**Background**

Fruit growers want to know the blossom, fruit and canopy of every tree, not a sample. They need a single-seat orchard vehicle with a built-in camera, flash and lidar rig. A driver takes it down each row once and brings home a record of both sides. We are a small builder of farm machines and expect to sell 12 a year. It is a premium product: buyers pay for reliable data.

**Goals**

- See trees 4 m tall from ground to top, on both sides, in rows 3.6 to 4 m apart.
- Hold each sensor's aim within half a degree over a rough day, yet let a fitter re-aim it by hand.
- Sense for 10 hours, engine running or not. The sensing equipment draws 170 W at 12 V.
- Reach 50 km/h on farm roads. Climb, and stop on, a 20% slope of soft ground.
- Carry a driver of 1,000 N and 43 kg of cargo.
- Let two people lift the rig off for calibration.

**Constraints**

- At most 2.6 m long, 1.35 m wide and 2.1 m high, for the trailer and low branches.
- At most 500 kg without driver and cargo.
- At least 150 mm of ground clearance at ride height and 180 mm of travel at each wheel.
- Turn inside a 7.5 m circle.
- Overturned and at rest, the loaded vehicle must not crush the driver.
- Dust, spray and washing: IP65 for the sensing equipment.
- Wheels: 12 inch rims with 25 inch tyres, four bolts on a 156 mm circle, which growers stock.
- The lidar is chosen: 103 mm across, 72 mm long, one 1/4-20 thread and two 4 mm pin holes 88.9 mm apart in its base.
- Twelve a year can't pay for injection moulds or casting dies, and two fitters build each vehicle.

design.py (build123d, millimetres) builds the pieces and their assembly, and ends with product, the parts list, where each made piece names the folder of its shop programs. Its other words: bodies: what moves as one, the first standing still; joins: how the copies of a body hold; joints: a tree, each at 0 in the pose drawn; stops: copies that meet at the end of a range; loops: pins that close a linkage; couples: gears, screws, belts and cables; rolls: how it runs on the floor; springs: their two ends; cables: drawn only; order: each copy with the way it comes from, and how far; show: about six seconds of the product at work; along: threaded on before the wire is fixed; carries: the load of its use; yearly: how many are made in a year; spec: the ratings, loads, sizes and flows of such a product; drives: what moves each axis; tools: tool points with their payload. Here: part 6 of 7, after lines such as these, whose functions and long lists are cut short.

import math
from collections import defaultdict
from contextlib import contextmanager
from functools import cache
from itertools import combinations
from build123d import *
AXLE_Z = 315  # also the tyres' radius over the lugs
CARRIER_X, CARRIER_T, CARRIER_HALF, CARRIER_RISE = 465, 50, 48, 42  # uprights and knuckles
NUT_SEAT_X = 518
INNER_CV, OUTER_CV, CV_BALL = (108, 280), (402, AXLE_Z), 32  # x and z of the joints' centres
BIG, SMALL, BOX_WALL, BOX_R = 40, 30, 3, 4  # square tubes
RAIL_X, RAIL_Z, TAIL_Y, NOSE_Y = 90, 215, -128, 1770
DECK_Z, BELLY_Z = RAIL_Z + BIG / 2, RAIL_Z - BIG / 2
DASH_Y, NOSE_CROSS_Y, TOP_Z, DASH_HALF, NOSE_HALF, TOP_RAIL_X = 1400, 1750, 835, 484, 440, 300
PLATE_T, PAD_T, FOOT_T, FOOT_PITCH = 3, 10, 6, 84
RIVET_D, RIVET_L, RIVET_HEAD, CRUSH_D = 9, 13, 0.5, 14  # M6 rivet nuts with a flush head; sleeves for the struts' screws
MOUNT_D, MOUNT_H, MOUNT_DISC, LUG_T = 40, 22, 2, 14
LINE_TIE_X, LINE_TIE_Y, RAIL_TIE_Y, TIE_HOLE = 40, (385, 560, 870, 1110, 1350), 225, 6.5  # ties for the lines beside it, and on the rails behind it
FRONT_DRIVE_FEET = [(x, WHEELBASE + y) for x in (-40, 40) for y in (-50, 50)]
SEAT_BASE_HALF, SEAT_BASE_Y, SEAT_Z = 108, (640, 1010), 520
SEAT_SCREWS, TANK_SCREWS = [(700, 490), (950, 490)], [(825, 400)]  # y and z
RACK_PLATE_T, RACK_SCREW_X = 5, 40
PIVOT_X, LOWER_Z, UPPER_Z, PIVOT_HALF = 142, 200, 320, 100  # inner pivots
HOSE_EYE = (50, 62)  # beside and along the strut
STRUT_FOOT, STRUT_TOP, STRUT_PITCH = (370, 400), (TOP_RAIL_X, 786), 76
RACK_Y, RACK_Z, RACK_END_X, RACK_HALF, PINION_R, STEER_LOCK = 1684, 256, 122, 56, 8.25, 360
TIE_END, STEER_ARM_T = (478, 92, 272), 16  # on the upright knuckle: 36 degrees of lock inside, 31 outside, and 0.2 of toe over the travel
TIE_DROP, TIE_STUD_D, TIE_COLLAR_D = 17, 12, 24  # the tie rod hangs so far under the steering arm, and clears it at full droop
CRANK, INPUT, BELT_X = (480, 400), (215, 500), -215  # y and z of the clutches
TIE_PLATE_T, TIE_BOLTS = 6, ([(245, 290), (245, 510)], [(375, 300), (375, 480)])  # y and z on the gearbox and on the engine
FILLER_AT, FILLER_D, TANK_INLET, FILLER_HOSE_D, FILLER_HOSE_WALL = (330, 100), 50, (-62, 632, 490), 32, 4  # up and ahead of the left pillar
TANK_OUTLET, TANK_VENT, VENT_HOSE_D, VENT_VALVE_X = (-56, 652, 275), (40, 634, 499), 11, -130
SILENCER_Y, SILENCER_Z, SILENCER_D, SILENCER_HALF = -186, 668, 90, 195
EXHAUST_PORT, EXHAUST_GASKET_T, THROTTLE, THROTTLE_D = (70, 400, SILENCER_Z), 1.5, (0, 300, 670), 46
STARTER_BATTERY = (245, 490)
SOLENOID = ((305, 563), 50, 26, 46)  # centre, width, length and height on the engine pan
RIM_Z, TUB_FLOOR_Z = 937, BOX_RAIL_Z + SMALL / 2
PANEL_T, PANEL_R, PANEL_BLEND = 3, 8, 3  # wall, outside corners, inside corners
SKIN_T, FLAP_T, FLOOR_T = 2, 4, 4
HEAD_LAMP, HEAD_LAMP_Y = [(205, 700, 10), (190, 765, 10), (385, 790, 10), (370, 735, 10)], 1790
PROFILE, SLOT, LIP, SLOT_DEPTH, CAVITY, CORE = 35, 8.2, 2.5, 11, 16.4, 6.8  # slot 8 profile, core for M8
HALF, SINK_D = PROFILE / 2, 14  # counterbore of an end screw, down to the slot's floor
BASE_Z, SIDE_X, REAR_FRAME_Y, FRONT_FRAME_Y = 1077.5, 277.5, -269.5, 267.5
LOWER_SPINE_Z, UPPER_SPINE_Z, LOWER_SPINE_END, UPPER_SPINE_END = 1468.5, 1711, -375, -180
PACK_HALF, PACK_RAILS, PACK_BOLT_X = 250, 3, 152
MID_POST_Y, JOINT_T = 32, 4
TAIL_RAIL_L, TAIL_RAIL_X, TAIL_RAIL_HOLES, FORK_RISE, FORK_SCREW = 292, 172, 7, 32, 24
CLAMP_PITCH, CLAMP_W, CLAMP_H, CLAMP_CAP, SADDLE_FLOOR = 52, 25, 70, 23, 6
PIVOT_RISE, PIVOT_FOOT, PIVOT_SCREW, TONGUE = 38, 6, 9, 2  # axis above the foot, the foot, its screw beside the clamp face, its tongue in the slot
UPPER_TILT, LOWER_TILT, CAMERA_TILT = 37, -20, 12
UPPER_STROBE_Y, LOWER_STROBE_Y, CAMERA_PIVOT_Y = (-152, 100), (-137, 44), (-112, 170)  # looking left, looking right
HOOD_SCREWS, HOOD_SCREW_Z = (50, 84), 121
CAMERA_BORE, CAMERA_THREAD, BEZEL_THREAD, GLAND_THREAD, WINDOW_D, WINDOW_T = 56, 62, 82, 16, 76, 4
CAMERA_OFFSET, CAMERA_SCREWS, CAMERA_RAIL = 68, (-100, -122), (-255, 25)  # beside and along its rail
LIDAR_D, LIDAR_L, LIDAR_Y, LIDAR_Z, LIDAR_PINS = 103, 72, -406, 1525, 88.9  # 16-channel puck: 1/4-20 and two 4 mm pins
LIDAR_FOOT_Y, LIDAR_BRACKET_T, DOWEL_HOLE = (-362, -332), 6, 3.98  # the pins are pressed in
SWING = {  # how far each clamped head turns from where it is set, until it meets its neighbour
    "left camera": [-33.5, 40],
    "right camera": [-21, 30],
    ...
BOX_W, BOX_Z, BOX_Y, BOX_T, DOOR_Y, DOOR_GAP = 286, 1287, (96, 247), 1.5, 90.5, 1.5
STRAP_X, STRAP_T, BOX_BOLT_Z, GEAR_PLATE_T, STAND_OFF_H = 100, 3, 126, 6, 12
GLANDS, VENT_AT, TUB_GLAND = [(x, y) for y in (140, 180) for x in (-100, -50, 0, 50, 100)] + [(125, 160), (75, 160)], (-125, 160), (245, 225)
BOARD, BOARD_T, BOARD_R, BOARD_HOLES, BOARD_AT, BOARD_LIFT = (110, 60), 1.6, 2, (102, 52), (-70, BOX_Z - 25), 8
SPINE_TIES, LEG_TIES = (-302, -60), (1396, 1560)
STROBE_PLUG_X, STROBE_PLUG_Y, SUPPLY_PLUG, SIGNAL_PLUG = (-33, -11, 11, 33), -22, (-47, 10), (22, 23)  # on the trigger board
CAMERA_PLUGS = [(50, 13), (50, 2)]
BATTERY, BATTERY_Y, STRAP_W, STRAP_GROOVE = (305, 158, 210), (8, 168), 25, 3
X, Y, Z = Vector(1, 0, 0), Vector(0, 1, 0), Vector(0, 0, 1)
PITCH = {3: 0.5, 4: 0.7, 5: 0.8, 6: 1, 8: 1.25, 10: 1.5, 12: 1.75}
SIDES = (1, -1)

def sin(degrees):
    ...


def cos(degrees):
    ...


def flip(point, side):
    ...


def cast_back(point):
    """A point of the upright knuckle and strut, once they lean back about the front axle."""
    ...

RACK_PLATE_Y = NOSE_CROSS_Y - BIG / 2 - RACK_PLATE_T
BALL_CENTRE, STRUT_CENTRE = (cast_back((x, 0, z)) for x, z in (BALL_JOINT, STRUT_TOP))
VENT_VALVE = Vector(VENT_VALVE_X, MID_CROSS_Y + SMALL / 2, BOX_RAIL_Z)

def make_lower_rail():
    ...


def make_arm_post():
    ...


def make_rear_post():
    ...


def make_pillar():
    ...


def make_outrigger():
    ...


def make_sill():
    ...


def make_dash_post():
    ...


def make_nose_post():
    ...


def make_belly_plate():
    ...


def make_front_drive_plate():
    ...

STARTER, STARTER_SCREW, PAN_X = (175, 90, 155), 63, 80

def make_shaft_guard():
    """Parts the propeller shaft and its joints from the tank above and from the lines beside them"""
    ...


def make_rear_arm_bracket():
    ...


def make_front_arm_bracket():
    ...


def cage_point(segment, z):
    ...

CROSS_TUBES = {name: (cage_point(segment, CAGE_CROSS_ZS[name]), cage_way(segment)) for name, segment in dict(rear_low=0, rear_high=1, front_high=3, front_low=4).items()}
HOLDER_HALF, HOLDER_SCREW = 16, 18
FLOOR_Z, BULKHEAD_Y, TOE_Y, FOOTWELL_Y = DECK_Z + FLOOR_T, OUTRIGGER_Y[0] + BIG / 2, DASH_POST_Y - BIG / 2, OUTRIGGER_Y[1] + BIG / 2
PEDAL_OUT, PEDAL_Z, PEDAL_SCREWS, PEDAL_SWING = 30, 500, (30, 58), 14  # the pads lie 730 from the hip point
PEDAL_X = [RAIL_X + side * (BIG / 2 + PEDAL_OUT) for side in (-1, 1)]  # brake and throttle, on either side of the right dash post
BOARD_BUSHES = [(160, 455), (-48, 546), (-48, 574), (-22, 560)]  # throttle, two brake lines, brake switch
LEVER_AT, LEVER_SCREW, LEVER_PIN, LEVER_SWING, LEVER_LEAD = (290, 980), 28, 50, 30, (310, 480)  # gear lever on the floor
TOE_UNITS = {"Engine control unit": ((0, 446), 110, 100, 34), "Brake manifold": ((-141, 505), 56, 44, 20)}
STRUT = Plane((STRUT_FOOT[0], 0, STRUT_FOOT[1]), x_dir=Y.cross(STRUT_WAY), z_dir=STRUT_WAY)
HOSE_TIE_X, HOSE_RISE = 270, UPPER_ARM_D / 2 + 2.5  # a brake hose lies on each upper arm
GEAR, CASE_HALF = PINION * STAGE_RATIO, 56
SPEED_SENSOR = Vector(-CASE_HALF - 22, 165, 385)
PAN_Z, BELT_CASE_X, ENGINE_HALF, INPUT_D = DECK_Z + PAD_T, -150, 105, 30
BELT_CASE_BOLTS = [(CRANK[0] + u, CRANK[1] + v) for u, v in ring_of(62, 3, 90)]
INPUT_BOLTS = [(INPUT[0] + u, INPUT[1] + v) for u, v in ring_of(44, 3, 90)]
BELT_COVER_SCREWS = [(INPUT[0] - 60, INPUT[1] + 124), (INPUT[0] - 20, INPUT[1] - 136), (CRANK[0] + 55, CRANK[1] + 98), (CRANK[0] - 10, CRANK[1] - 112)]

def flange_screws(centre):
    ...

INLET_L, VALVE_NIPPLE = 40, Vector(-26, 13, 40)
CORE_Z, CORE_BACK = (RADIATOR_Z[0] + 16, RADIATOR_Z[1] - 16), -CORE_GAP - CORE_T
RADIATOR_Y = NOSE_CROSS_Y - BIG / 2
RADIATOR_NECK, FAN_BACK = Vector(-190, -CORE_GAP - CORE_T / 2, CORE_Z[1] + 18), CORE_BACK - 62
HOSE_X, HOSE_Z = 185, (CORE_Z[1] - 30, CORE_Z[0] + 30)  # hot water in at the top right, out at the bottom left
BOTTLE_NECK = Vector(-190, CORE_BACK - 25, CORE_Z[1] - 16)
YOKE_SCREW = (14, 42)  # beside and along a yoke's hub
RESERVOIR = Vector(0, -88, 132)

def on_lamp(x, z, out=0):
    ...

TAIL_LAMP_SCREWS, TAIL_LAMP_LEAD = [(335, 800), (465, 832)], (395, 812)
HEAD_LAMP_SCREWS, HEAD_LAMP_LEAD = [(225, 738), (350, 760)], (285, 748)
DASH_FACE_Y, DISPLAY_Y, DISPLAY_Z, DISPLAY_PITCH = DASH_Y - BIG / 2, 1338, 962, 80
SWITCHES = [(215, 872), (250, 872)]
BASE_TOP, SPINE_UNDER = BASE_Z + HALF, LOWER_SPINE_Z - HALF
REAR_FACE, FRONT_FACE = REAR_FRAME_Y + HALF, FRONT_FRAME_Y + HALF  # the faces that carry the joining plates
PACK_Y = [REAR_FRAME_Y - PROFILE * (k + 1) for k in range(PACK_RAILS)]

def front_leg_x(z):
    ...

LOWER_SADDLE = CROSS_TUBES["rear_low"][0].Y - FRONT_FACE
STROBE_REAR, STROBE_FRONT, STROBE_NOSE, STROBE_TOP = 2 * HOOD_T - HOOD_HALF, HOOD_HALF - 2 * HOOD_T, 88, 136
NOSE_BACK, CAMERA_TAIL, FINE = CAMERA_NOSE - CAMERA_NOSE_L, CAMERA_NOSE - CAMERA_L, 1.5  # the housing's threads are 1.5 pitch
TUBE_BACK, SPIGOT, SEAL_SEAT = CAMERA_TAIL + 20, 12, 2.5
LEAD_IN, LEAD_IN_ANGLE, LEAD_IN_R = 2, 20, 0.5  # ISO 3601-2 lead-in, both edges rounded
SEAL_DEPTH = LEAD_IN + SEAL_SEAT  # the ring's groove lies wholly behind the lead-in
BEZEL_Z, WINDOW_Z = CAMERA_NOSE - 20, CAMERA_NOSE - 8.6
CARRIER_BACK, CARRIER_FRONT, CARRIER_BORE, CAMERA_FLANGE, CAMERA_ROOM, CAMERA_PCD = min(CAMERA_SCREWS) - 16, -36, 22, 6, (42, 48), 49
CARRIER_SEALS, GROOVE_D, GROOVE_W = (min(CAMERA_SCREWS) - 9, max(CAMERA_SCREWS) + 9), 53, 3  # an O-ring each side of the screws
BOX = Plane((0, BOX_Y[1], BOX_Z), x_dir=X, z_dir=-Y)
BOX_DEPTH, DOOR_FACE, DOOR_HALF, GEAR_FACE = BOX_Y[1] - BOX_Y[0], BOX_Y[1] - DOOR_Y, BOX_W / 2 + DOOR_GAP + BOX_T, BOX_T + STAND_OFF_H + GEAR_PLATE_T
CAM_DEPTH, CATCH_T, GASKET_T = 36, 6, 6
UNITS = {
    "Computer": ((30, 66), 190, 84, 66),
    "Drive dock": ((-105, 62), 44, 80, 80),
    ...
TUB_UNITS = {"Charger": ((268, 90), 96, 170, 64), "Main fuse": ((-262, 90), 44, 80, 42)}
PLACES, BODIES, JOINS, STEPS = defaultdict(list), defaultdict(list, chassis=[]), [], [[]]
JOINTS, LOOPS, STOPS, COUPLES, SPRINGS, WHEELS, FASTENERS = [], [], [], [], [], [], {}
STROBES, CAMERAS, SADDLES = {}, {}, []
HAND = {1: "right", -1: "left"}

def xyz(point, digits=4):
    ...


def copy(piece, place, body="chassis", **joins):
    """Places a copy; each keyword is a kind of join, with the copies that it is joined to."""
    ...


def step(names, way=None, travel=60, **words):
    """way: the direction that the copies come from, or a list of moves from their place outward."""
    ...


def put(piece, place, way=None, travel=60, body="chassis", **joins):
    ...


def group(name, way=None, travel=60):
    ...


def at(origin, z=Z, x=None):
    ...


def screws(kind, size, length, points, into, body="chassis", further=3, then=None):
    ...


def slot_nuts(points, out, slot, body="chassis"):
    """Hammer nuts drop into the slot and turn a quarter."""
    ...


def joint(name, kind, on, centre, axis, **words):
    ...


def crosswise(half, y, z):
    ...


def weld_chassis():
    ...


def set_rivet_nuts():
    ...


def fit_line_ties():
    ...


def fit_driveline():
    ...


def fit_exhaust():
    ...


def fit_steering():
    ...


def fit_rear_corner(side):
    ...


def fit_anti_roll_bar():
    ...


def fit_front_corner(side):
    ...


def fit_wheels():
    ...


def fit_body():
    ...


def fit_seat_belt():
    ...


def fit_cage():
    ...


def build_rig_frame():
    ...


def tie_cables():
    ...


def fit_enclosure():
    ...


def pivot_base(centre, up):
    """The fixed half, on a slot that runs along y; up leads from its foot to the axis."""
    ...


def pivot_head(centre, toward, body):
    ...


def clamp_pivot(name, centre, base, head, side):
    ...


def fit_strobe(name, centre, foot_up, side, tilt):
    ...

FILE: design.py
def fit_camera(name, centre, side):
    look, up = Vector(side * cos(CAMERA_TILT), 0, sin(CAMERA_TILT)), Vector(-side * sin(CAMERA_TILT), 0, cos(CAMERA_TILT))
    rail = centre - up * (PIVOT_RISE + HALF) + Y * PIVOT_SCREW
    frame, base = Plane(rail - Y * CAMERA_OFFSET, x_dir=Y.cross(look), z_dir=look), pivot_base(centre, -Z)
    flange = CARRIER_FRONT + CAMERA_FLANGE
    with group(name, -Z, 50):
        put("Camera rail", frame.offset(CAMERA_RAIL[0]).shift_origin(rail + look * CAMERA_RAIL[0]), body=name)
        slot_nuts([rail + up * HALF], up, look, name)
        head = pivot_head(centre, -up, name)
        put("Camera saddle", frame, -Y, 30, name)
        put("Camera tube", frame, -Y, 40, name)
        with group(name + " insert", look, 160):
            put("Camera carrier", frame, body=name)
            step([copy("Carrier seal", frame.offset(z), name) for z in CARRIER_SEALS], in_place="opened")  # stretched into their grooves
            put("Camera", frame.offset(flange), look, 80, name)
            screws("Button screw", 3, 12, [frame.from_local_coords((k * CAMERA_PCD / 2, 0, flange)) for k in SIDES], -look, name)
            put("Lens", frame.offset(flange + 8), look, 10, name)
        screws("Cap screw", 6, 55, [rail + look * s + Y * (HALF - SLOT_DEPTH) for s in CAMERA_SCREWS], -Y, name)
        put("Tube seal", frame.offset(NOSE_BACK + LEAD_IN + SEAL_SEAT / 2), look, 90, name)
        put("Camera nose", frame, look, 90, name)
        put("Window seal", frame.offset(WINDOW_Z - 0.8), look, 10, name)
        put("Camera window", frame.offset(WINDOW_Z), look, 10, name)
        put("Window seal", frame.offset(WINDOW_Z + WINDOW_T + 0.8), look, 10, name)
        put("Camera bezel", frame, look, 25, name)
        put("Tube seal", frame.offset(TUBE_BACK - LEAD_IN - SEAL_SEAT / 2), -look, 20, name)
        put("Camera cap", frame, -look, 25, name)
        put("Cable gland", at(frame.offset(CAMERA_TAIL - 5).origin, -look), -look, 12, name)
        step([copy("Cable tie", at(rail + look * (CAMERA_RAIL[0] + 25), look, -Y), name, tie=f"Camera rail-{len(CAMERAS) + 1}")], in_place="tied")
    clamp_pivot(name, centre, base, head, side)
    CAMERAS[name] = frame


def fit_tail_rail(side):
    name, centre = HAND[side] + " tail rail", Vector(side * PACK_BOLT_X, PACK_Y[-1], BASE_Z - HALF - FORK_RISE)
    seats = lambda z: [centre + Vector(k * FORK_SCREW, 0, z) for k in SIDES]
    slot_nuts(seats(FORK_RISE), -Z, X)
    base = put("Fork base", at(centre, -Z, -X), -Z, 30)
    screws("Button screw", 6, 12, seats(FORK_RISE - 4), Z)
    with group(name, -Z, 60):
        put("Tail rail", Pos(side * TAIL_RAIL_X, 0, 0) * crosswise(TAIL_RAIL_L / 2, centre.Y, centre.Z - FORK_RISE - HALF), body=name)
        slot_nuts(seats(-FORK_RISE), Z, X, name)
        head = put("Fork head", Pos(centre), Z, 30, name)
        screws("Button screw", 6, 12, seats(4 - FORK_RISE), -Z, name)
    put("Clamp lever", at(centre - Y * 17, -Y, (0.15, 0, 1)), -Y, 40, name)
    joint(name, "hinge", "chassis", centre, Y * -side, range=SWING[name], holds_by=[base, head])


def fit_lidar():
    place, foot = at((0, LIDAR_Y, LIDAR_Z), -Y, X), [Vector(-HALF, y, LOWER_SPINE_Z) for y in LIDAR_FOOT_Y]
    slot_nuts(foot, -X, Y)
    bracket = put("Lidar bracket", Pos(0, LIDAR_Y, LIDAR_Z), -X, 30)  # drawn clamped, in the middle of its slot
    screws("Button screw", 6, 14, [p - X * LIDAR_BRACKET_T for p in foot], X)
    step([copy("Dowel", at((side * LIDAR_PINS / 2, LIDAR_Y + LIDAR_BRACKET_T, LIDAR_Z), -Y), press=bracket) for side in SIDES], -Y, 12)
    step([copy("Lidar base", place), copy("Lidar rotor", place, "lidar rotor"), copy("Lidar window", place), copy("Lidar cap", place)], -Y, 30)
    put("Lidar screw", at((0, LIDAR_Y + LIDAR_BRACKET_T, LIDAR_Z), Y), Y, 16)
    joint("lidar rotor", "hinge", "chassis", (0, LIDAR_Y, LIDAR_Z), Y)


def clamp_on(tube, saddle_, centre, toward, across):
    """Cap and screws of a clamp whose saddle lies from the tube toward what it carries."""
    cap = put("Clamp cap", at(centre, across.cross(toward), -toward), -toward, 30)
    screws("Cap screw", 6, 35, [centre - toward * CLAMP_CAP + across * (k * CLAMP_PITCH / 2) for k in SIDES], toward)
    JOINS.extend([half, tube, "clamp"] for half in (saddle_, cap))


def fit_rig(tubes):
    with group("rig", [Y * -120, Z * 200]):
        build_rig_frame()
        fit_enclosure()
        fit_lidar()
        for k, side in enumerate((-1, 1)):
            fit_camera(HAND[side] + " camera", Vector(0, CAMERA_PIVOT_Y[k], UPPER_SPINE_Z - HALF - PIVOT_RISE), side)
            fit_strobe(f"upper {HAND[side]} strobe", Vector(-side * (HALF + PIVOT_RISE), UPPER_STROBE_Y[k], UPPER_SPINE_Z), X * -side, side, UPPER_TILT)
            fit_strobe(f"lower {HAND[side]} strobe", Vector(side * SIDE_X, LOWER_STROBE_Y[k], BASE_TOP + PIVOT_RISE), Z, side, LOWER_TILT)
            fit_tail_rail(side)
        tie_cables()
    for (saddle_, centre), tube in zip(SADDLES, tubes[:2] * 2):
        clamp_on(tube, saddle_, centre, -Y, Z)
    centre = Vector(0, CROSS_TUBES["front_high"][0].Y, CROSS_TUBES["front_high"][0].Z)
    with group("antenna", Z, 60):
        step([copy(piece, Pos(centre + Z * LOWER_SADDLE)) for piece in ("Antenna base", "Antenna dome")])
        saddle_ = put("Lower saddle", at(centre, X, Z), -Z, 30)
        screws("Button screw", 6, 14, [centre + Z * (LOWER_SADDLE - SADDLE_FLOOR)], Z)
    clamp_on(tubes[2], saddle_, centre, Z, Y)


weld_chassis()
set_rivet_nuts()
fit_line_ties()
fit_driveline()
fit_steering()
for hand in SIDES:
    fit_rear_corner(hand)
    fit_front_corner(hand)
fit_anti_roll_bar()
fit_exhaust()
fit_body()
fit_rig(fit_cage())
fit_seat_belt()
fit_wheels()


# ======================================================================== materials and bought parts

BLACK, BLUE, ALLOY, DULL, ANODISED = "black paint", "#1b78e0 plastic", "aluminium", "#2c2e32 plastic", "#1c1d20 anodised"
PIECES = {}


def made(material, finish, *names, **words):
    for name in names:
        PIECES[name] = {"folder": name.lower().replace(" ", "_").replace("-", "_"), "material": material, "finish": finish, **words}


def bought(title, *parts):
    """parts: (piece, material, finish, grams[, threads])"""
    for name, material, finish, grams, *threads in parts:
        PIECES[name] = {"bought": title, "material": material, "finish": finish, "grams": grams, **({"threads": threads[0]} if threads else {})}


def tapped(size, points, along, depth, pitch=None, male=False):
    return [{"male": male, "d": size, "pitch": pitch or PITCH[size], "from": xyz(p), "to": xyz(Vector(p) + Vector(along) * depth)} for p in points]


TUBE, PLATE, SHEET, SECTION, BAR = "structural steel S355", "mild steel S235", "aluminium 5052-H32", "aluminium 6063-T6", "aluminium 6061-T6"
made(TUBE, BLACK, "Lower rail", "Outrigger", "Sill", "Pillar", "Rear post", "Dash post", "Nose post", "Mid cross tube", "Rear cross tube", "Cage cross member", "Dash cross member", "Nose cross member", "Box rail", "Box cross tube", "Strut rail", "Top rail", "Arm post", "Bar bracket", "Belt anchor", "Shoulder anchor", "Guide lug")
made(PLATE, BLACK, "Belly plate", "Front drive plate", "Rear arm bracket", "Front arm bracket", "Shaft guard", "Engine pan", "Engine pad", "Seat base", "Seat wall", "Damper bracket", "Cage pad", "Column bracket", "Rack plate", "Rear plate", "Plate rib", "Hitch plate", "Hitch gusset", "Tow loop")
made(TUBE, BLACK, "Right rear hoop", "Left rear hoop", "Right front hoop", "Left front hoop", "Rear cage stub", "Front cage stub", "Right door bar", "Left door bar")
made(TUBE, BLACK, "Rear lower cross tube", "Rear upper cross tube", "Front upper cross tube", "Front lower cross tube")
made(PLATE, BLACK, "Cage foot", "Door bar tab", "Pedal plate", "Crush sleeve", "Mount pad", "Tail stay", "Tie plate", "Starter battery strap", "Rig battery strap")
made(TUBE, "dark grey paint", "Lower arm bow", "Arm cross tube", "Upper arm bow", "Front arm bow")
made(PLATE, "dark grey paint", "Pivot sleeve", "Lower arm ear", "Upper arm ear", "Arm deck", "Link ear", "Ball joint plate")
made("alloy steel 42CrMo4", "dark grey paint", "Anti-roll bar")
made("steel C45", "zinc steel", "Wheel hub")
made(BAR, ALLOY, "Rear upright", "Right front knuckle", "Left front knuckle", "Upper saddle", "Lower saddle", "Clamp cap", "Camera carrier")
made("stainless steel 304", "stainless steel", "Tail pipe", "Heat shield")
made(PLATE, "#3b3733 paint", "Exhaust header", "Exhaust link pipe", "Exhaust flange")
made(SHEET, BLACK, "Floor pan", "Toe board", "Bulkhead", "Right footwell", "Left footwell")
made("PP", DULL, "Mud flap", "Side panel", "Filler panel")
made("HDPE", DULL, "Tail panel", "Cargo tub", "Bonnet", "Nose panel", "Dash panel", "Right rocker", "Left rocker")
made("ASA", BLUE, "Right rear fender", "Left rear fender", "Right front fender", "Left front fender", "Dash insert")
made("PA12", DULL, "Right intake pod", "Left intake pod")
made(BAR, ANODISED, "Camera saddle")
made(SHEET, ALLOY, "Header shield")
made(SECTION, ALLOY, "Base rear rail", "Base front rail", "Side rail", "Right front post", "Left front post", "Pack rail", "Left rear leg", "Right rear leg", "Front leg", "Cross bar", "Top bar", "Lower spine", "Upper spine", "Spine post", "Tail rail", "Camera rail")
made(SHEET, ALLOY, "Foot plate", "Name plate", "Apex bracket", "Knee plate", "Clamp plate", "Head plate", "Enclosure strap", "Gear plate", "Lidar bracket", "Right hood", "Left hood", "Right window guard", "Left window guard")
fine = lambda size, start, end, male=False: tapped(size, [(0, 0, start)], Z, end - start, FINE, male)
made(BAR, ANODISED, "Camera tube", threads=fine(CAMERA_THREAD, NOSE_BACK + SEAL_DEPTH, NOSE_BACK + SPIGOT, True) + fine(CAMERA_THREAD, TUBE_BACK - SPIGOT, TUBE_BACK - SEAL_DEPTH, True))
made(BAR, ANODISED, "Camera nose", threads=fine(CAMERA_THREAD, NOSE_BACK + SEAL_DEPTH, NOSE_BACK + 16) + fine(BEZEL_THREAD, BEZEL_Z + SEAL_SEAT, WINDOW_Z - 1.4, True))
made(BAR, ANODISED, "Camera bezel", threads=fine(BEZEL_THREAD, BEZEL_Z, BEZEL_Z + 11))
made(BAR, ANODISED, "Camera cap", threads=fine(CAMERA_THREAD, TUBE_BACK - SPIGOT - 0.5, TUBE_BACK - SEAL_DEPTH) + fine(GLAND_THREAD, CAMERA_TAIL - 5, CAMERA_TAIL + 3))
made("steel DC01", "#d2d6d2 paint", "Enclosure", "Enclosure door")
made(PLATE, "#d2d6d2 paint", "Catch boss")
made(PLATE, "zinc steel", "Lock tongue", "Lifting eye")
made("fabric", "#34333a fabric", "Side net")
made("foam", "black foam", "Door gasket")
made("FR4", "green", "Trigger board")

STEEL, CAST, NYLON = "steel", "aluminium", "PA6-GF30"
feet = lambda points: tapped(10, [(*p, BELLY_Z) for p in points], Z, 18)
nose_thread = tapped(10, [(BELT_X - 40, 0, 0)], X, 26)
tie_threads = lambda k: tapped(10, [(ENGINE_HALF, *p) for p in TIE_BOLTS[k]], -X, 24)
bought("567 cc single-cylinder petrol engine, 33 kW, 50 N m, with starter motor, alternator and crank position sensor", ("Engine", CAST, "#77787a paint", 38000, tapped(8, [(BELT_CASE_X, *p) for p in BELT_CASE_BOLTS], X, 20) + tapped(8, flange_screws(EXHAUST_PORT), -X, 16) + tie_threads(1)), ("Crankshaft", STEEL, STEEL, 9000, nose_thread))
bought("transaxle gearbox 10.6:1 with park lock, speed encoder and gear sensor", ("Gearbox case", CAST, "#77787a paint", 15000, tie_threads(0) + tapped(8, [(BELT_CASE_X, *p) for p in INPUT_BOLTS], X, 20)), ("Gearbox output", STEEL, STEEL, 3000), ("Third stage shaft", STEEL, STEEL, 2600), ("Second stage shaft", STEEL, STEEL, 2600), ("Gearbox input", STEEL, STEEL, 1700, nose_thread), ("Gearbox front output", STEEL, STEEL, 1500))
bought("front drive gearbox 3.7:1, with a roller clutch for each wheel, engaging on demand", ("Front drive case", CAST, "#77787a paint", 4800, feet(FRONT_DRIVE_FEET)), ("Front drive output", STEEL, STEEL, 1900), ("Front drive hub", STEEL, STEEL, 300), ("Front drive pinion", STEEL, STEEL, 700))
bought("balanced propeller shaft, tube 30 x 2, with two universal joints and splined yokes", ("Propeller shaft", STEEL, BLACK, 1700), ("Propeller yoke", STEEL, BLACK, 140), ("Propeller cross", STEEL, STEEL, 35))
bought("spring pin ISO 8752 6 x 32", ("Spring pin", "spring steel", "blackened steel", 4))
bought("bonded rubber mount 40 x 22, M10 stud and socket, 350 N/mm", ("Mount stud", STEEL, "zinc steel", 25, tapped(10, [(0, 0, 0)], -Z, 9, male=True)), ("Mount rubber", "rubber NR", "black rubber", 22), ("Mount socket", STEEL, "zinc steel", 30, tapped(10, [(0, 0, MOUNT_H)], -Z, 12)))
bought("CVT drive clutch with fan vanes", ("Drive clutch", CAST, ALLOY, 4200))
bought("CVT driven clutch", ("Driven clutch", CAST, ALLOY, 4400))
bought("CVT drive belt 30 x 12", ("Drive belt", "rubber", "black rubber", 480))
bought("CVT case back plate", ("Belt case", CAST, BLACK, 1200, tapped(6, [(BELT_CASE_X - 4, *p) for p in BELT_COVER_SCREWS], X, 14)))
bought("CVT case cover with air inlet and outlet", ("Belt cover", NYLON, DULL, 1100))
bought("DIN 6340 heavy washer 10.5 x 28 x 4", ("Clutch washer", STEEL, "zinc steel", 17))
bought("DIN 6340 heavy washer 8.4 x 23 x 4", ("Pack washer", STEEL, "zinc steel", 11))  # bridges the slot and its lips
bought("ISO7089 M6", ("Panel washer", STEEL, "blackened steel", 1))
bought("ISO7089 M8", ("Cage washer", STEEL, "zinc steel", 2))
bought("ISO7089 M20", ("Axle washer", STEEL, "zinc steel", 17))
bought("air box with filter and clamp, for a 46 throttle body", ("Air filter", "PP", "black plastic", 450))
bought("flexible intake hose 50, for the engine", ("Engine air duct", "rubber EPDM", "black rubber", 380))
bought("flexible intake hose 50, for the CVT", ("Clutch air duct", "rubber EPDM", "black rubber", 380))
bought("braided exhaust bellows 35 x 140 with weld ends", ("Exhaust bellows", "mild steel S235", STEEL, 320))
bought("ISO7093 M6 large washer", ("Seat washer", STEEL, "zinc steel", 3))
bought("ISO7089 M12", ("Stud washer", STEEL, "zinc steel", 6))
bought("steel-cored exhaust gasket for a 35 pipe", ("Exhaust gasket", STEEL, "dark grey paint", 12))
bought("silencer with spark arrester", ("Silencer", "stainless steel 304", "#4d483c paint", 3000, tapped(8, flange_screws((SILENCER_HALF, 0, 0)), -X, 16)))
bought("fuel tank 15 l with pump, inlet check valve and breather", ("Fuel tank", "HDPE", DULL, 3200, [t for side in SIDES for t in tapped(6, [(side * (SEAT_BASE_HALF - 4 - PLATE_T), *TANK_SCREWS[0])], X * -side, 11)]), ("Inlet flap", "acetal (POM)", "white plastic", 3))
bought("in-line roll-over valve for 7 breather hose, with bracket", ("Roll-over valve", "acetal (POM)", "black plastic", 35))
bought("fuel filler with a sealing, unvented cap, for a 50 hole", ("Fuel filler", "PA6", "black plastic", 130, tapped(FILLER_D, [(0, 0, 0)], -Z, 14, 1.5, True)))
bought("filler lock nut M50x1.5", ("Filler nut", "PA6", "black plastic", 9, tapped(FILLER_D, [(0, 0, 0)], Z, 8, 1.5)))
bought("fuel filler hose 32 with a moulded 60 degree elbow, cut to length", ("Filler hose", "rubber NBR", "black rubber", 260))
bought("worm-drive hose clip DIN 3017 40-60", ("Duct clip", STEEL, "zinc steel", 22))
bought("worm-drive hose clip DIN 3017 32-50", ("Filler clip", STEEL, "zinc steel", 19))
bought("radiator 440 x 340 for 25 kW, with 300 fan 12 V 160 W, pressure cap and overflow bottle", ("Radiator", CAST, BLACK, 5600), ("Radiator cap", STEEL, "zinc steel", 50), ("Overflow bottle", "PP", "white plastic", 60))
bought("starter solenoid 12 V 150 A with 40 A main fuse", ("Starter solenoid", NYLON, "black plastic", 160))
bought("starter battery 12 V 18 Ah", ("Starter battery", "PP", "black plastic", 5900))
bought("half shaft with two constant-velocity joints", ("Inner CV joint", STEEL, BLACK, 850), ("CV cage", STEEL, STEEL, 80), ("Half shaft", STEEL, BLACK, 2200), ("Outer CV joint", STEEL, BLACK, 1000, tapped(20, [(0, 0, NUT_SEAT_X - OUTER_CV[0])], Z, 30, 2.5, True)))
bought("sealed double-row ball bearing DAC35640037", ("Wheel bearing", STEEL, STEEL, 250), ("Wheel bearing inner ring", STEEL, STEEL, 170))
bought("DIN 472 circlip 64 x 2", ("Circlip", "spring steel", "blackened steel", 12))
bought("brake disc 200 x 4", ("Brake disc", "stainless steel 420", STEEL, 760))
bought("hydraulic brake caliper with pads, 400 N m", ("Brake caliper", CAST, "dark grey paint", 900))
bought("wheel 12 x 6.5, 4 x 156, with tyre 25 x 9-12", ("Rear rim", STEEL, "#8d8a84 paint", 4900), ("Rear tyre", "rubber", "black rubber", 10200))
bought("wheel 12 x 6, 4 x 156, with tyre 25 x 8-12", ("Front rim", STEEL, "#8d8a84 paint", 4200), ("Front tyre", "rubber", "black rubber", 7600))
bought("flanged bush 14 x 22 x 20, flange 34 x 2.5", ("Pivot bush", "acetal (POM)", "black plastic", 9))
bought("hardened spacer tube 10 x 14 x 47.6", ("Pivot spacer", STEEL, "zinc steel", 29))
bought("plain bush 14 x 18 x 40", ("Upright bush", "sintered bronze", "bronze", 28))
bought("hardened spacer tube 10 x 14 x 40.6", ("Upright spacer", STEEL, "zinc steel", 23))
bought("coil-over damper, 474 between eyes, dual rate 27 and 46 N/mm", ("Damper body", STEEL, "#8a8780 paint", 1500), ("Damper rod", STEEL, "dark grey paint", 800), ("Rear spring", "spring steel", "#9a978f paint", 2320))

bought("MacPherson strut with top mount, dual rate 7.3 and 15.5 N/mm", ("Strut body", STEEL, BLACK, 1900), ("Strut rod", STEEL, STEEL, 750), ("Front spring", "spring steel", BLACK, 1340), ("Strut mount", STEEL, BLACK, 400, tapped(8, [(0, side * STRUT_PITCH / 2, TOP_Z - BIG / 2 - STRUT_CENTRE.Z) for side in SIDES], -Z, 8)))
bought("press-in ball joint 32", ("Ball joint housing", STEEL, STEEL, 90), ("Ball joint stud", STEEL, STEEL, 85))
bought("DIN 471 circlip 32 x 1.5", ("Ball joint clip", "spring steel", "blackened steel", 4))
bought("strap for a 30 anti-roll bar bush", ("Bar clamp", STEEL, "#9b8b55 paint", 80))
bought("slit anti-roll bar bush 18 x 30 x 34, 80 Shore A, greased", ("Bar bush", "rubber NR", "black rubber", 24))
bought("crimp-on stop ring 18 x 26 x 8", ("Bar ring", CAST, ALLOY, 6))
bought("anti-roll bar link with M8 rod ends and hardened cone spacers", ("Bar link", STEEL, "zinc steel", 230), ("Link ball", STEEL, STEEL, 33))
bought("tie rod with a forged M12 ball stud and a collared M10 eye", ("Tie rod", STEEL, "zinc steel", 230), ("Tie rod stud", STEEL, STEEL, 85, tapped(TIE_STUD_D, [(0, 0, TIE_DROP + STEER_ARM_T)], Z, 20, male=True)), ("Rod end ball", STEEL, STEEL, 34))
bought("steering rack and pinion", ("Rack housing", CAST, ALLOY, 650, tapped(8, [(side * RACK_SCREW_X, RACK_PLATE_Y - RACK_Y, 0) for side in SIDES], -Y, 20)), ("Steering rack", STEEL, STEEL, 1050, tapped(10, [(side * RACK_END_X, -11, 0) for side in SIDES], Y, 24)), ("Steering pinion", STEEL, STEEL, 170))
yoke_thread = tapped(6, [(YOKE_SCREW[0], 0.75, YOKE_SCREW[1])], Y, 9.25)
bought("steering shaft with two universal joints and pinch yokes", ("Lower steering shaft", STEEL, BLACK, 1150), ("Joint cross", STEEL, STEEL, 45), ("Upper yoke", STEEL, BLACK, 150, yoke_thread), ("Lower yoke", STEEL, BLACK, 150, yoke_thread))
bought("steering column with bearings", ("Steering column", CAST, BLACK, 160), ("Steering shaft", STEEL, STEEL, 270, tapped(8, [(0, 5, 0)], Y, 18)))
bought("steering wheel 340", ("Steering wheel", "PP", "black plastic", 1100))
bought("bucket seat", ("Seat", "PP", "#222325 plastic", 8400))
bought("three-point seat belt 48 with retractor, shoulder loop and anchor plate", ("Belt retractor", STEEL, "black plastic", 520), ("Belt guide", STEEL, "black plastic", 95), ("Belt end", STEEL, "zinc steel", 70), ("Belt webbing", "fabric", "black fabric", 160))
bought("seat belt buckle on a stalk", ("Belt buckle", STEEL, "black plastic", 350))
pedal_threads = tapped(6, [(0, 0, z) for z in PEDAL_SCREWS], -Y, 16)
bought("throttle pedal unit with position sender, return spring and stops", ("Pedal box", CAST, BLACK, 450, pedal_threads), ("Pedal", STEEL, BLACK, 520))
bought("brake pedal unit with tandem master cylinder, reservoir, light switch, return spring and stops", ("Brake pedal box", CAST, BLACK, 850, pedal_threads), ("Brake pedal", STEEL, BLACK, 520))
bought("gear lever with five detents, for a push-pull cable", ("Gear lever base", CAST, BLACK, 380, tapped(6, [(0, side * LEVER_SCREW, 0) for side in SIDES], Z, 11)), ("Gear lever", STEEL, BLACK, 400))
bought("weld-in interlocking tube coupler 45", ("Cage coupler", "mild steel S235", BLACK, 900))
for hand in SIDES:
    bought(f"{HAND[hand]} tail and stop lamp 12 V 5 W and 21 W", (HAND[hand].title() + " tail lamp", "PC", "#c8101c plastic", 260, tapped(5, [(hand * (x - 400), z, 0) for x, z in TAIL_LAMP_SCREWS], Z, 11)))
    bought(f"{HAND[hand]} LED head lamp 12 V 15 W", (HAND[hand].title() + " head lamp", "PC", "white plastic", 380, tapped(5, [(-hand * x, z, 0) for x, z in HEAD_LAMP_SCREWS], Z, 11)))
bought("instrument display 12 V", ("Display", "PC", "#4a5456 plastic", 110, tapped(5, [(side * DISPLAY_PITCH / 2, 0, 0) for side in SIDES], Z, 11)))
bought("snap-in panel switch 12 V 20 A", ("Dash switch", NYLON, "black plastic", 15))
bought("snap-in ignition switch 12 V 20 A with key and tag", ("Key switch", NYLON, "black plastic", 45), ("Key tag", "PP", "#e0a514 plastic", 4))
bought("knurled rivet nut M6 with a flush head, for a 9 hole", ("Rivet nut", STEEL, "zinc steel", 3.5, tapped(6, [(0, 0, -2)], -Z, RIVET_L - 2)))
bought("hammer nut M6 with a spring leaf, for slot 8", ("Slot nut", STEEL, "zinc steel", 4, tapped(6, [(0, 0, -0.5)], -Z, LIP + 4.1)))
bought("end cap with a barbed peg, for 35 x 35 profile", ("End cap", "PA6", "black plastic", 5))
bought("corner bracket 62 for slot 8", ("Gusset", CAST, ALLOY, 60))
bought("graduated pivot fitting, tapped half", ("Pivot base", CAST, ALLOY, 80, tapped(8, [(0, 0, 0)], Y, 14)))
bought("graduated pivot fitting, plain half", ("Pivot head", CAST, ALLOY, 80))
bought("clamp joint for 35 profile, tongue", ("Fork base", CAST, ALLOY, 80))
bought("clamp joint for 35 profile, fork", ("Fork head", CAST, ALLOY, 85, tapped(8, [(0, 8, 0)], Y, 9)))
bought("clamp lever M8x34", ("Clamp lever", STEEL, "black plastic", 70, tapped(8, [(0, 0, 0)], -Z, 34, male=True)))
strobe_threads = [t for side in SIDES for t in tapped(5, [(x, side * STROBE_FRONT, HOOD_SCREW_Z) for x in HOOD_SCREWS], Y * -side, 10) + tapped(6, [(0, side * PIVOT_SCREW, PIVOT_RISE)], Z, 11)]
bought("sealed xenon strobe 12 V 25 W with opto-isolated trigger", ("Strobe case", CAST, "#17181b paint", 1300, strobe_threads), ("Strobe window", "glass", "clear", 50), ("Strobe lamp", CAST, "chrome", 700))
bought("5 megapixel global-shutter board camera with opto-isolated trigger, C-mount, 12 V 3 W", ("Camera", CAST, "green plastic", 70, tapped(25.4, [(0, 0, 8)], -Z, 8, 0.794)))
bought("130 degree C-mount lens", ("Lens", CAST, "black plastic", 260, tapped(25.4, [(0, 0, 0)], -Z, 4, 0.794, True)))
bought("coated glass window 76 x 4", ("Camera window", "glass", "clear", 45))
bought("ORING 70x2", ("Window seal", "rubber NBR", "black rubber", 1))
bought("ORING 53x2", ("Carrier seal", "rubber NBR", "black rubber", 1))
bought("ORING 60x2", ("Tube seal", "rubber NBR", "black rubber", 1))
bought("weld-on stand-off M6, blind socket and stud", ("Stand-off", "mild steel S235", "#d2d6d2 paint", 20, tapped(6, [(0, 0, 0)], Z, 9) + tapped(6, [(0, 0, STAND_OFF_H)], Z, 15, male=True)))
bought("membrane vent M16x1.5, IP68", ("Vent plug", "PA6", "black plastic", 4, tapped(16, [(0, 0, 0)], -Z, 8, 1.5, True)))
bought("cable gland M16x1.5 for cables of 4 to 9, IP68", ("Cable gland", "PA6", "black plastic", 8, tapped(16, [(0, 0, 0)], -Z, 8, 1.5, True)))
bought("gland lock nut M16x1.5", ("Gland nut", "PA6", "black plastic", 2, tapped(16, [(0, 0, 0)], Z, 5, 1.5)))
bought("16-channel lidar scanner 12 V 8 W with direct-drive motor and encoder", ("Lidar base", CAST, ALLOY, 330, tapped(6.35, [(0, 0, 0)], Z, 8, 1.27)), ("Lidar window", "PC", "#122a8c plastic", 40), ("Lidar cap", CAST, ALLOY, 130), ("Lidar rotor", CAST, "dark grey paint", 330))
bought("socket screw 1/4-20 x 1/2, stainless, thread lock", ("Lidar screw", "stainless steel 304", "stainless steel", 5, tapped(6.35, [(0, 0, 0)], -Z, 12.7, 1.27, True)))
bought("ISO2338 4x10", ("Dowel", STEEL, STEEL, 1))
bought("combined satellite and cellular antenna, with a lead for each", ("Antenna base", "ASA", "#3a3d40 plastic", 380, tapped(6, [(0, 0, 0)], Z, 12)), ("Antenna dome", "ASA", "white plastic", 140))
bought("inertial motion sensor 12 V 1 W", ("Motion sensor", CAST, "dark grey paint", 110))
bought("webbing strap with buckle, for a 25 tube", ("Rear net strap", "fabric", "black fabric", 4))
bought("webbing strap with buckle, for a 25 tube, left", ("Left rear net strap", "fabric", "black fabric", 4))
bought("webbing strap with buckle, for a 45 tube", ("Front net strap", "fabric", "black fabric", 7))
bought("webbing strap with buckle, for a 45 tube, left", ("Left front net strap", "fabric", "black fabric", 7))
bought("webbing tether 25 with buckle and anchor plate for M6", ("Net tether", "fabric", "black fabric", 15), ("Tether plate", STEEL, "zinc steel", 25))
bought("cable tie 5 wide", ("Hose tie", "PA6", "black plastic", 1))
bought("cable tie 8 x 200 on a fir-tree foot, for a 6.5 hole", ("Tunnel tie", "PA6", "black plastic", 3))
bought("cable tie 8 x 100 on a fir-tree foot, for a 6.5 hole", ("Rail tie", "PA6", "black plastic", 1))
bought("phone holder with a spring clip, for a 25 bar", ("Phone holder", CAST, BLACK, 110, tapped(4, [(0.5, side * HOLDER_SCREW, 0) for side in SIDES], X, HOLDER_HALF - 0.5)))
bought("clamp cap for a 25 bar", ("Holder cap", CAST, BLACK, 30))
bought("the driver's phone", ("Phone", "glass", "#1d2530 plastic", 180))
PIECES["Phone"]["prop"] = True
bought("snap-in cable bush for a 14 hole", ("Cable bush", "PA6", "black plastic", 1))
bought("hook-and-loop cable tie", ("Cable tie", "fabric", "black fabric", 3))
bought("weld-on hinge knuckle, tight", ("Box knuckle", "mild steel S235", "#d2d6d2 paint", 8))
bought("weld-on hinge knuckle, free", ("Door knuckle", "mild steel S235", "#d2d6d2 paint", 8))
bought("knurled hinge pin 5 x 38", ("Hinge pin", STEEL, "zinc steel", 7))
bought("snap-in quarter-turn lock with detent and gasket, IP65", ("Lock body", "PA6", "black plastic", 15), ("Lock spindle", STEEL, "blackened steel", 40, tapped(5, [(0, 0, -CAM_DEPTH - 2.8)], Z, 14)))
bought("engine control unit 12 V with fuses and start interlock", ("Engine control unit", NYLON, "black plastic", 480))
bought("brake manifold, two separate circuits of two outlets", ("Brake manifold", CAST, ALLOY, 140))
bought("fanless logging computer 12 V 35 W with four network ports", ("Computer", CAST, "dark grey paint", 1500))
bought("dock with removable 4 TB solid-state drive", ("Drive dock", CAST, BLACK, 300))
bought("multi-constellation satellite receiver 12 V 2 W", ("Satellite receiver", CAST, "#b03020 paint", 110))
bought("cellular modem 12 V 4 W", ("Modem", CAST, "#30486e paint", 110))
bought("terminal strip, 20 ways, 32 A", ("Terminal strip", "PA6", "grey plastic", 130))
bought("blade fuse block, 8 ways, with a 15 A and a 10 A fuse", ("Fuse block", "PA6", "black plastic", 90))
bought("DC converter 9-18 V to 12 V 8 A", ("Power converter", CAST, ALLOY, 190))
bought("hexagon stand-off M3x8, male-female", ("Board post", "brass", "brass", 1.5, tapped(3, [(0, 0, 0)], -Z, 4, male=True) + tapped(3, [(0, 0, BOARD_LIFT)], -Z, 6)))
bought("sealed class II battery charger 12 V 20 A, with mains inlet and fused leads", ("Charger", CAST, "#1d5fb0 paint", 1700))
bought("main fuse 25 A with battery isolator switch", ("Main fuse", "PA6", "#c0281e plastic", 160))
bought("deep-cycle LiFePO4 battery 12.8 V 100 Ah with protection board and thermistor", ("Rig battery", "ABS", "black plastic", 12500))
PIECES.update(FASTENERS)


# ======================================================================== cables and hoses

CABLES, RUBBER, RED = [], "black rubber", "#c0281e plastic"


def cable(diameter, finish, *points):
    """A point is (x, y, z) on the chassis, or (body, point) on what moves. Hoses are drawn alike, and a lead's cores and plugs as one"""
    bodies = [p[0] if len(tuple(p)) == 2 else "chassis" for p in points]
    places = [Vector(p[1] if len(tuple(p)) == 2 else p) for p in points]
    runs = [(b - a) / (b - a).length ** 2 for a, b in zip(places, places[1:])]
    ways = [runs[0], *[a + b for a, b in zip(runs, runs[1:])], runs[-1]]
    CABLES.append({"d": diameter, "finish": finish, "through": [[body, xyz(p), xyz(way.normalized())] for body, p, way in zip(bodies, places, ways)]})


def on_unit(name, across=0, up=0):
    """A socket on the face of a unit in the enclosure, and a point ahead of it."""
    (x, y), _, _, depth = UNITS[name]
    return [BOX.from_local_coords((x + across, y + up, GEAR_FACE + depth + lift)) for lift in (0, 14)]


def on_board(x, y):
    return [BOX.from_local_coords((BOARD_AT[0] + x, BOARD_AT[1] - BOX_Z + y, GEAR_FACE + BOARD_LIFT + lift)) for lift in (BOARD_T, 26)]


def through_gland(number, side, drop=0):
    x, y = GLANDS[number]
    floor = BOX_Z - BOX_W / 2
    return [(x + side * 34, y + 12, floor - 92 - drop), (x, y, floor - 50), (x, y, floor - 28), (x, y, floor + 10), (x, y, floor + 22)]


def down_leg(side, lane, start):
    """Along the back of a front leg, and under the enclosure."""
    y, shift = FRONT_FRAME_Y - HALF - 4.5, 9 * lane
    leg = [(side * (front_leg_x(z) + shift), y, z) for z in (1640, 1610, 1585, LEG_TIES[1], 1470, LEG_TIES[0]) if z <= start]
    return leg + [(side * (238 + shift), y - 6, 1300), (side * (228 + shift), y - 14, 1130), (side * (180 + shift), y - 30, 1058 - shift)]


def along_spine(lane, start):
    run = [(HALF + 4.5, y, LOWER_SPINE_Z + 8 * lane) for y in (SPINE_TIES[0], -260, SPINE_TIES[1], -30, 50, 80) if y >= start]
    return run + [(75, 175, LOWER_SPINE_Z + 8 * lane), (170, 228, 1452 + 8 * lane)]


def from_strobe(name):
    return [(name, STROBES[name].from_local_coords(p)) for p in ((-128, 0, 98), (-146, 0, 98), (-174, 0, 70), (-165, 0, 20))]


def from_camera(name):
    frame, reach = CAMERAS[name], CAMERA_OFFSET - HALF - 4.5
    turn = [(-238 - reach / 2 * sin(a), reach / 2 * (1 - cos(a)), 0) for a in range(0, 181, 45)]
    loop_ = [(CARRIER_FRONT + CAMERA_FLANGE - 56, 0, 0), (CAMERA_TAIL - 34, 0, 0), *turn, (-215, reach, 0), (-165, reach - 4, -36)]
    return [(name, frame.origin + frame.z_dir * s + Y * y + Z * z) for s, y, z in loop_]


def wire_rig():
    top = TUB_FLOOR_Z + PANEL_T
    post = lambda side, k: Vector(side * (BATTERY[0] / 2 - 32), BATTERY_Y[k], top + BATTERY[2] + 22)
    socket = lambda name, y: [Vector(TUB_UNITS[name][0][0], TUB_UNITS[name][0][1] + y, top + TUB_UNITS[name][3] + lift) for lift in (0, 60)]
    for side, finish in ((-1, RED), (1, RUBBER)):
        a, b = post(side, 0), post(side, 1)
        cable(8, finish, a, a + Vector(0, 14, 20), (a + b) / 2 + Z * 30, b + Vector(0, -14, 20), b)
        cable(6, finish, *socket("Charger", 30 * side), (250, 40 * side - 10, 985), (150, 25 * side - 40, 1030), a + Vector(20, -14, 24), a)
        cable(8, finish, b, b + Vector(-16, -6, 20), (-190, 130 + 20 * side, 1010), *socket("Main fuse", 24 * side)[::-1])
    cable(8, RUBBER, *socket("Main fuse", 0), (-225, 100, 1000), *through_gland(0, -1), *on_unit("Terminal strip", -46, 9)[::-1])
    plugs = [on_board(x, STROBE_PLUG_Y)[::-1] for x in STROBE_PLUG_X]
    cable(7, RUBBER, *from_strobe("upper right strobe"), (-150, 160, 1630), (-112, 228, 1622), *down_leg(-1, 0, 1585), *through_gland(5, -1), (-102, 184, 1222), *plugs[0])
    cable(7, RUBBER, *from_strobe("lower left strobe"), (-140, -80, 1100), (-110, 100, 1052), *through_gland(6, -1), (-66, 184, 1218), *plugs[1])
    upper_spine = [(HALF + 5.5, y, UPPER_SPINE_Z - 6) for y in (20, 45, 150, 175)]
    cable(7, RUBBER, *from_strobe("upper left strobe"), (110, -60, 1660), *upper_spine, (48, 226, 1684), *down_leg(1, -1, 1640), *through_gland(7, 1, 16), (-30, 184, 1218), *plugs[2])
    cable(7, RUBBER, *from_strobe("lower right strobe"), (150, 60, 1100), *through_gland(9, 1), (60, 164, 1215), (-10, 178, 1232), *plugs[3])
    ports = [on_unit("Computer", x, -30)[::-1] for x in (-74, -32, 21, 63)]
    right = [*from_camera("right camera"), (-140, 205, 1500), *down_leg(-1, -1, 1400), *through_gland(1, -1, 8)]
    slack = [(135, -138, 1480), (100, -165, 1456), (50, -160, 1460), (26, -112, 1476)]  # a loop for the camera's whole tilt, above the door's swing
    left = [*from_camera("left camera"), *slack, *along_spine(1, -60), *down_leg(1, 0, 1400), *through_gland(3, 1, 8)]
    for lead, port, plug in zip((right, left), ports[::2], CAMERA_PLUGS):  # each camera's trigger pair runs in its lead, and leaves it inside the enclosure
        x, y, z = lead[-1]
        cable(7, RUBBER, *lead, (x, y, 1280), *port)
        cable(3, RUBBER, *lead, (x * 0.8, y + 2, z + 30), (on_board(*plug)[1].X, y + 22, 1235), *on_board(*plug)[::-1])
    cable(5, RUBBER, (0, REAR_FACE + JOINT_T + 24, 1118), (0, -190, 1114), (-16, -40, 1050), *through_gland(2, -1), (0, 140, 1280), *ports[1])
    lidar = [(-LIDAR_D / 2 - 10, LIDAR_Y - 10, LIDAR_Z), (-76, LIDAR_Y - 10, LIDAR_Z - 2), (-88, LIDAR_Y + 4, 1480), (-35, -395, 1430), (22, -368, 1448), (23, -325, 1466)]
    cable(6, RUBBER, *lidar, *along_spine(0, -400), *down_leg(1, 1, 1400), *through_gland(4, 1), (96, 140, 1280), *ports[3])
    antenna = CROSS_TUBES["front_high"][0]
    cage = [flip(cage_point(segment, z), -1) + X * 30 for segment, z in ((3, 1515), (3, 1530), (2, 1560), (2, 1620), (1, 1620), (1, 1590), (1, 1550))]
    beside = [Vector(p) + X * 6 for p in (*cage, (-215, 330, 1535), (-215, 240, 1500))]
    cable(5, RUBBER, (-46, antenna.Y - 16, antenna.Z + LOWER_SADDLE + 12), (-66, antenna.Y - 18, antenna.Z + 34), *beside, *down_leg(-1, 0.4, 1400), (0, 212, 1022), *through_gland(11, -1, 10), (80, 164, 1235), *on_unit("Modem", -8, -12)[::-1])
    cable(5, RUBBER, (-46, antenna.Y, antenna.Z + LOWER_SADDLE + 12), (-70, antenna.Y - 4, antenna.Z + 34), *cage, (-215, 330, 1535), (-215, 240, 1500), *down_leg(-1, 1, 1400), (-20, 205, 1030), *through_gland(8, -1), (46, 180, 1225), *on_unit("Satellite receiver", 8, -14)[::-1])
    for start, end, finish in (
        (on_unit("Terminal strip", 46, 9), on_unit("Fuse block", -17, 12), RED),
        (on_unit("Fuse block", 17, 12), on_unit("Power converter", -24, 10), RED),
        (on_unit("Terminal strip", 34, -9), on_unit("Power converter", -24, -10), RUBBER),
        (on_unit("Fuse block", -6, -12), on_board(*SUPPLY_PLUG), RED),
        (on_unit("Terminal strip", -34, 9), on_board(SUPPLY_PLUG[0], SUPPLY_PLUG[1] - 5), RUBBER),
        (on_unit("Power converter", 24, 10), on_unit("Computer", 89, -30), RED),
        (on_unit("Power converter", 12, 10), on_unit("Computer", 79, -30), RUBBER),
        (on_unit("Satellite receiver", -8, 14), on_unit("Computer", -11, -30), RUBBER),
        (on_unit("Modem", 0, 14), on_unit("Computer", 42, -30), RUBBER),
        (on_unit("Drive dock", 10, 0), on_unit("Computer", -74, 10), RUBBER),
        (on_board(*SIGNAL_PLUG), on_unit("Computer", -53, -30), RUBBER),
    ):
        middle = (start[1] + end[1]) / 2
        cable(3, finish, *start, (middle.X, min(start[1].Y, end[1].Y) - 14, middle.Z), *end[::-1])

def wire_vehicle():
    post = lambda side: Vector(STARTER_BATTERY[0] + side * (STARTER[0] / 2 - 32), STARTER_BATTERY[1], PAN_Z + STARTER[2] + 22)
    solenoid = lambda x, lift=30: [Vector(SOLENOID[0][0] + x, SOLENOID[0][1], PAN_Z + SOLENOID[3] + k) for k in (0, lift)]
    tunnel = lambda x, z: [(x, y, z) for y in (LINE_TIE_Y[0] - 13, LINE_TIE_Y[0] + 17, LINE_TIE_Y[1], LINE_TIE_Y[-1], LINE_TIE_Y[-1] + 30)]  # tied, between the shaft's guard and a rail
    ramp = lambda x: [(x, 1424, 256), (x, 1456, 310), (x, 1482, 355), (x, 1516, 384)]  # between the toe board and the front drive
    on_rail = lambda side, out: [(side * (RAIL_X + out), RAIL_TIE_Y + y, DECK_Z + 4.7) for y in (12, -12)]
    face = TOE_Y + TOE_UNITS["Engine control unit"][3]
    control = lambda x, z: [(x, face, z), (x, face + 14, z)]
    back = DASH_FACE_Y - PANEL_T - PLATE_T + 22
    from_switch = lambda side, x, z: [(side * x, back, z), (side * x, back + 16, z - 2), (side * (x - 30), 1445, 830), (side * 140, 1500, 750), (side * 90, 1540, 640), (side * 40, 1534, 520)]
    cable(8, RED, post(-1), post(-1) + Vector(8, 20, 22), (250, 563, 410), *solenoid(-17)[::-1])
    cable(8, RED, *solenoid(-6), (315, 552, 420), (280, 450, 455), (170, 378, 430), (124, 344, 385), (106, 324, 349), (90, 322, 345))
    cable(8, RUBBER, post(1), post(1) + Vector(-16, 14, 44), (190, 575, 470), (135, 588, 410), (ENGINE_HALF, 588, 400))
    cable(9, RUBBER, *solenoid(17), (352, 545, 330), (352, 430, 300), (250, 385, 270), (110, 362, 252), (50, 352, 238), *tunnel(33, 226), *ramp(33), (32, 1532, 408), *control(30, 430)[::-1])
    cable(5, RUBBER, post(1), post(1) + Vector(0, -24, 16), (300, 425, 400), (290, 414, 310), (245, 396, 265), (112, 372, 246), (76, 364, 244), (61, 377, 230), *tunnel(60, 229)[1:], *[Vector(p) + Z * 18 for p in ramp(40)[:3]], (41, 1516, 396), (42, 1532, 414), *control(42, 430)[::-1])
    cable(4, RUBBER, *solenoid(6), (345, 556, 345), (358, 430, 310), (250, 378, 278), (110, 354, 260), (54, 346, 246), *tunnel(43, 229), *ramp(25), *control(22, 410)[::-1])
    cable(7, RUBBER, (0, 324, 647), (0, 321, 625), (-70, 290, 560), (-72, 281, 330), (-50, 300, 250), *tunnel(-33, 227), *ramp(-33), (-32, 1532, 408), *control(-30, 430)[::-1])
    cable(4, RUBBER, SPEED_SENSOR, SPEED_SENSOR - Vector(18, 0, 8), (-100, 172, 290), *on_rail(-1, 3)[::-1], (-62, 290, 240), *tunnel(-43, 229), *ramp(-25), *control(-22, 410)[::-1])
    cable(8, RUBBER, TANK_OUTLET, Vector(TANK_OUTLET) - Y * 12, (-50, 629, 256), (-38, 622, 234), (-33, 596, 215), *tunnel(-33, 213)[2::-1], (-38, 335, 222), (-84, 281, 300), (-84, 296, 600), (-50, 324, 668), (-23, 324, 670))
    nipple = lambda way: [VENT_VALVE + Vector(VALVE_NIPPLE.X, VALVE_NIPPLE.Y, way * (VALVE_NIPPLE.Z + k)) for k in (0, 12)]
    cable(VENT_HOSE_D, RUBBER, TANK_VENT, *[(TANK_VENT[0], BULKHEAD_Y - y, TANK_VENT[2]) for y in (4, 14)], (30, 570, 528), (-50, 520, 600), (-130, 430, 655), *nipple(-1)[::-1])
    cable(VENT_HOSE_D, RUBBER, *nipple(1), (-188, 368, 836), (-250, 384, 795), (-350, 405, 700), (-386, 440, 500), (-386, 535, RAIL_Z))  # open to the air, far from the exhaust
    round_shield = [(224, 305, 724), (204, 335, 722), (184, 318, 700), (172, 262, 622)]
    for side, z in zip(SIDES, HOSE_Z):
        rise = [(side * 55, 1426, 244), *ramp(side * 55)[1:], (side * 110, 1556, (z + 390) / 2), (side * HOSE_X, 1585, z - 8), (side * HOSE_X, RADIATOR_Y + CORE_BACK - 24, z)]
        drop = [(92, 410, 585), (140, 380, 560), (150, 330, 420), (142, 322, 300), (112, 322, 256), (66, 328, 254), (55, 346, 226)] if side > 0 else [(-92, 405, 570), (-124, 350, 520), (-124, 325, 400), (-120, 325, 285), (-66, 328, 254), (-55, 346, 226)]
        cable(26, RUBBER, (side * 58, 420, 585), *drop, *tunnel(side * 54.5, 210), *rise)
        lamp_ = [flip(on_lamp(*TAIL_LAMP_LEAD, -k), side) for k in (0, 14)]
        rail = [(side * 370, -110, 760), (side * 300, 0, 745), (side * 225, 200, 726), *(round_shield if side > 0 else [(-165, 225, 722)]), (side * 90, 185, 600), (side * 82, 160, 480), (side * 78, 200, 310), (side * 64, 285, 240)]
        cable(4, RUBBER, *lamp_, *rail, *tunnel(side * 50, 229), *ramp(side * 20), (side * 30, 1538, 420), *control(side * 46, 445)[::-1])
        head = [(side * HEAD_LAMP_LEAD[0], HEAD_LAMP_Y - k, HEAD_LAMP_LEAD[1]) for k in (0, 25)]
        cable(4, RUBBER, *head, (side * 246, 1660, 785), (side * 160, 1570, 780), (side * 100, 1540, 640), (side * 52, 1534, 520), *control(side * 46, 480)[::-1])
        for switch in SWITCHES[: 1 if side > 0 else 2]:
            cable(4, RED, *from_switch(side, *switch), *control(side * 24, 485)[::-1])
    neck, bottle = RADIATOR_NECK + Y * RADIATOR_Y, BOTTLE_NECK + Y * RADIATOR_Y
    cable(6, RUBBER, neck - Vector(0, 15, 8), neck - Vector(0, 26, 8), bottle + Z * 10, bottle)
    into_tub = [(36, 330, 222), (44, 300, 244), (72, 281, 290), (76, 281, 400), (84, 262, 570), *[Vector(p) - Z * 6 for p in round_shield[::-1]], (240, 250, 718), *[(*TUB_GLAND, TUB_FLOOR_Z + z) for z in (-22, -8, 30, 60)], (232, 212, 960)]
    scan = [*from_switch(1, *SWITCHES[1]), (20, 1540, 420), *ramp(15)[::-1], (32, 1404, 238), *tunnel(31, 213)[::-1], *into_tub, *through_gland(10, 1), (118, 146, 1290)]
    cable(4, RUBBER, *scan, *on_unit("Computer", 63, 10)[::-1])
    fan = Vector(24, RADIATOR_Y + FAN_BACK, sum(CORE_Z) / 2)
    cable(5, RUBBER, fan, fan + Vector(4, -18, -4), (52, 1552, 520), *control(46, 462)[::-1])
    cable(3, RUBBER, (-57, 940, DECK_Z), (-57, 943, 231), (-57, 955, 229), (-57, 980, 229), *tunnel(-57, 229)[3:], (-30, 1410, 250), *ramp(-10)[1:], *control(-8, 420)[::-1])
    cable(4, RUBBER, (12, 1550, 360), (12, 1548, 380), (14, 1534, 428), *control(12, 445)[::-1])
    x, z = LEVER_LEAD
    shift = [(LEVER_AT[0], LEVER_AT[1] - s, FLOOR_Z + 30) for s in (40, 80)]
    cable(8, RUBBER, *shift, (x, 730, z - 60), *[(x, BULKHEAD_Y + y, z) for y in (30, 0, -30)], (x - 30, 400, z), (170, 215, 450), (CASE_HALF + 40, 200, 440), (CASE_HALF, 200, 440))
    cable(5, RUBBER, (0, DISPLAY_Y, DISPLAY_Z), (0, DISPLAY_Y + 22, DISPLAY_Z - 2), (20, 1425, 910), (30, 1450, 800), (28, 1510, 640), (20, 1530, 510), *control(8, 485)[::-1])
    bush = lambda k: [(BOARD_BUSHES[k][0], TOE_Y + y, BOARD_BUSHES[k][1]) for y in (-20, 12)]
    cylinder = lambda k: Vector(PEDAL_X[0] - 14, TOE_Y - SKIN_T, PEDAL_Z) + Vector(0, -32, 62) + (RESERVOIR - Vector(0, -32, 52)) * k
    cable(4, RUBBER, (PEDAL_X[1] + 18, TOE_Y - 38, PEDAL_Z), (PEDAL_X[1] + 32, TOE_Y - 42, PEDAL_Z - 8), (PEDAL_X[1] + 30, TOE_Y - 42, PEDAL_Z - 36), *bush(0), (120, 1530, 440), (40, 1538, 425), *control(8, 420)[::-1])
    cable(4, RUBBER, (PEDAL_X[0] - 18, TOE_Y - 34, 556), (-8, TOE_Y - 34, 558), *bush(3), (-22, 1526, 515), *control(-12, 485)[::-1])
    (x, z), _, _, depth = TOE_UNITS["Brake manifold"]
    port = lambda dx, circuit: [(x + dx, TOE_Y + depth + lift, z + 12 * circuit) for lift in (0, 22)]  # circuit 1 is the front one, -1 the rear
    cable(5, RUBBER, cylinder(0.5), (-25, 1416, 592), *bush(2), (-62, 1524, 560), (-110, 1530, 522), *port(20, 1)[::-1])
    cable(5, RUBBER, cylinder(0.25), (-30, 1422, 572), *bush(1), (-62, 1524, 530), (-110, 1530, 498), *port(20, -1)[::-1])
    for side in SIDES:
        knuckle, arm, upright = f"front {HAND[side]} knuckle", f"rear {HAND[side]} upper arm", f"rear {HAND[side]} upright"
        eye = [STRUT.origin + STRUT.z_dir * (HOSE_EYE[1] + k) - Y * HOSE_EYE[0] for k in (14, -14)]
        on_knuckle = [(knuckle, flip(cast_back(p), side)) for p in (eye[0] + Vector(-24, -16, 20), *eye, (380, -60, 400), (405, -84, 335), (CARRIER_X - 34, -88, AXLE_Z + 2), (CARRIER_X - 16, -88, AXLE_Z))]
        across = [(-110, 1545, 500), (-40, 1548, 462), (40, 1548, 462), (135, 1530, 490), (200, 1510, 540)] if side > 0 else [(-180, 1528, 550), (-215, 1510, 595), (-265, 1488, 590)]
        cable(5, RUBBER, *port(-10 + 10 * side, 1), *across, *on_knuckle)  # it arches over to the strut, with slack for the whole travel
        line = [(-110, 1540, 470), (side * 4 - 20, 1542, 412), *ramp(side * 4)[:0:-1], (side * 22, 1420, 256), (side * 32, 1402, 228), *tunnel(side * 31, 202)[::-1], (side * 48, 305, 212), (side * 64, 272, 238), *on_rail(side, -3), (side * 104, 170, 290), (side * 128, 146, 358)]
        on_arm = [(arm, (side * u, v, UPPER_Z + w)) for u, v, w in ((200, PIVOT_HALF, HOSE_RISE + 4), (235, PIVOT_HALF, HOSE_RISE + 1), (HOSE_TIE_X, PIVOT_HALF, HOSE_RISE), (325, PIVOT_HALF + 4, HOSE_RISE + 8), (372, 108, 62))]
        cable(5, RUBBER, *port(-10 + 10 * side, -1), *line, *on_arm, *[(upright, (side * (CARRIER_X - 16 - lift), 88 + lift / 3, AXLE_Z + lift / 4)) for lift in (20, 0)])


wire_rig()
wire_vehicle()


# ======================================================================== the product


def scanning(wheels, lidar, steering, struts):
    return {"rear drive": wheels, "lidar rotor": lidar, "steering wheel": steering, "front right arm": struts, "front left arm": struts}


def copies(piece, part):
    return [place * part for place in PLACES[piece]]


if __name__ == "__main__":
    assembly = Compound(children=[
        *copies("Belly plate", make_belly_plate()),  # Belly plate
        *copies("Lower rail", make_lower_rail()),  # Lower rail
        *copies("Outrigger", make_outrigger()),  # Outrigger
        *copies("Sill", make_sill()),  # Sill
        *copies("Pillar", make_pillar()),  # Pillar
        *copies("Rear post", make_rear_post()),  # Rear post
        *copies("Arm post", make_arm_post()),  # Arm post
        *copies("Dash post", make_dash_post()),  # Dash post
        *copies("Nose post", make_nose_post()),  # Nose post
        *copies("Rear arm bracket", make_rear_arm_bracket()),  # Rear arm bracket
        *copies("Front arm bracket", make_front_arm_bracket()),  # Front arm bracket
        *copies("Front drive plate", make_front_drive_plate()),  # Front drive plate
        *copies("Shaft guard", make_shaft_guard()),  # Shaft guard
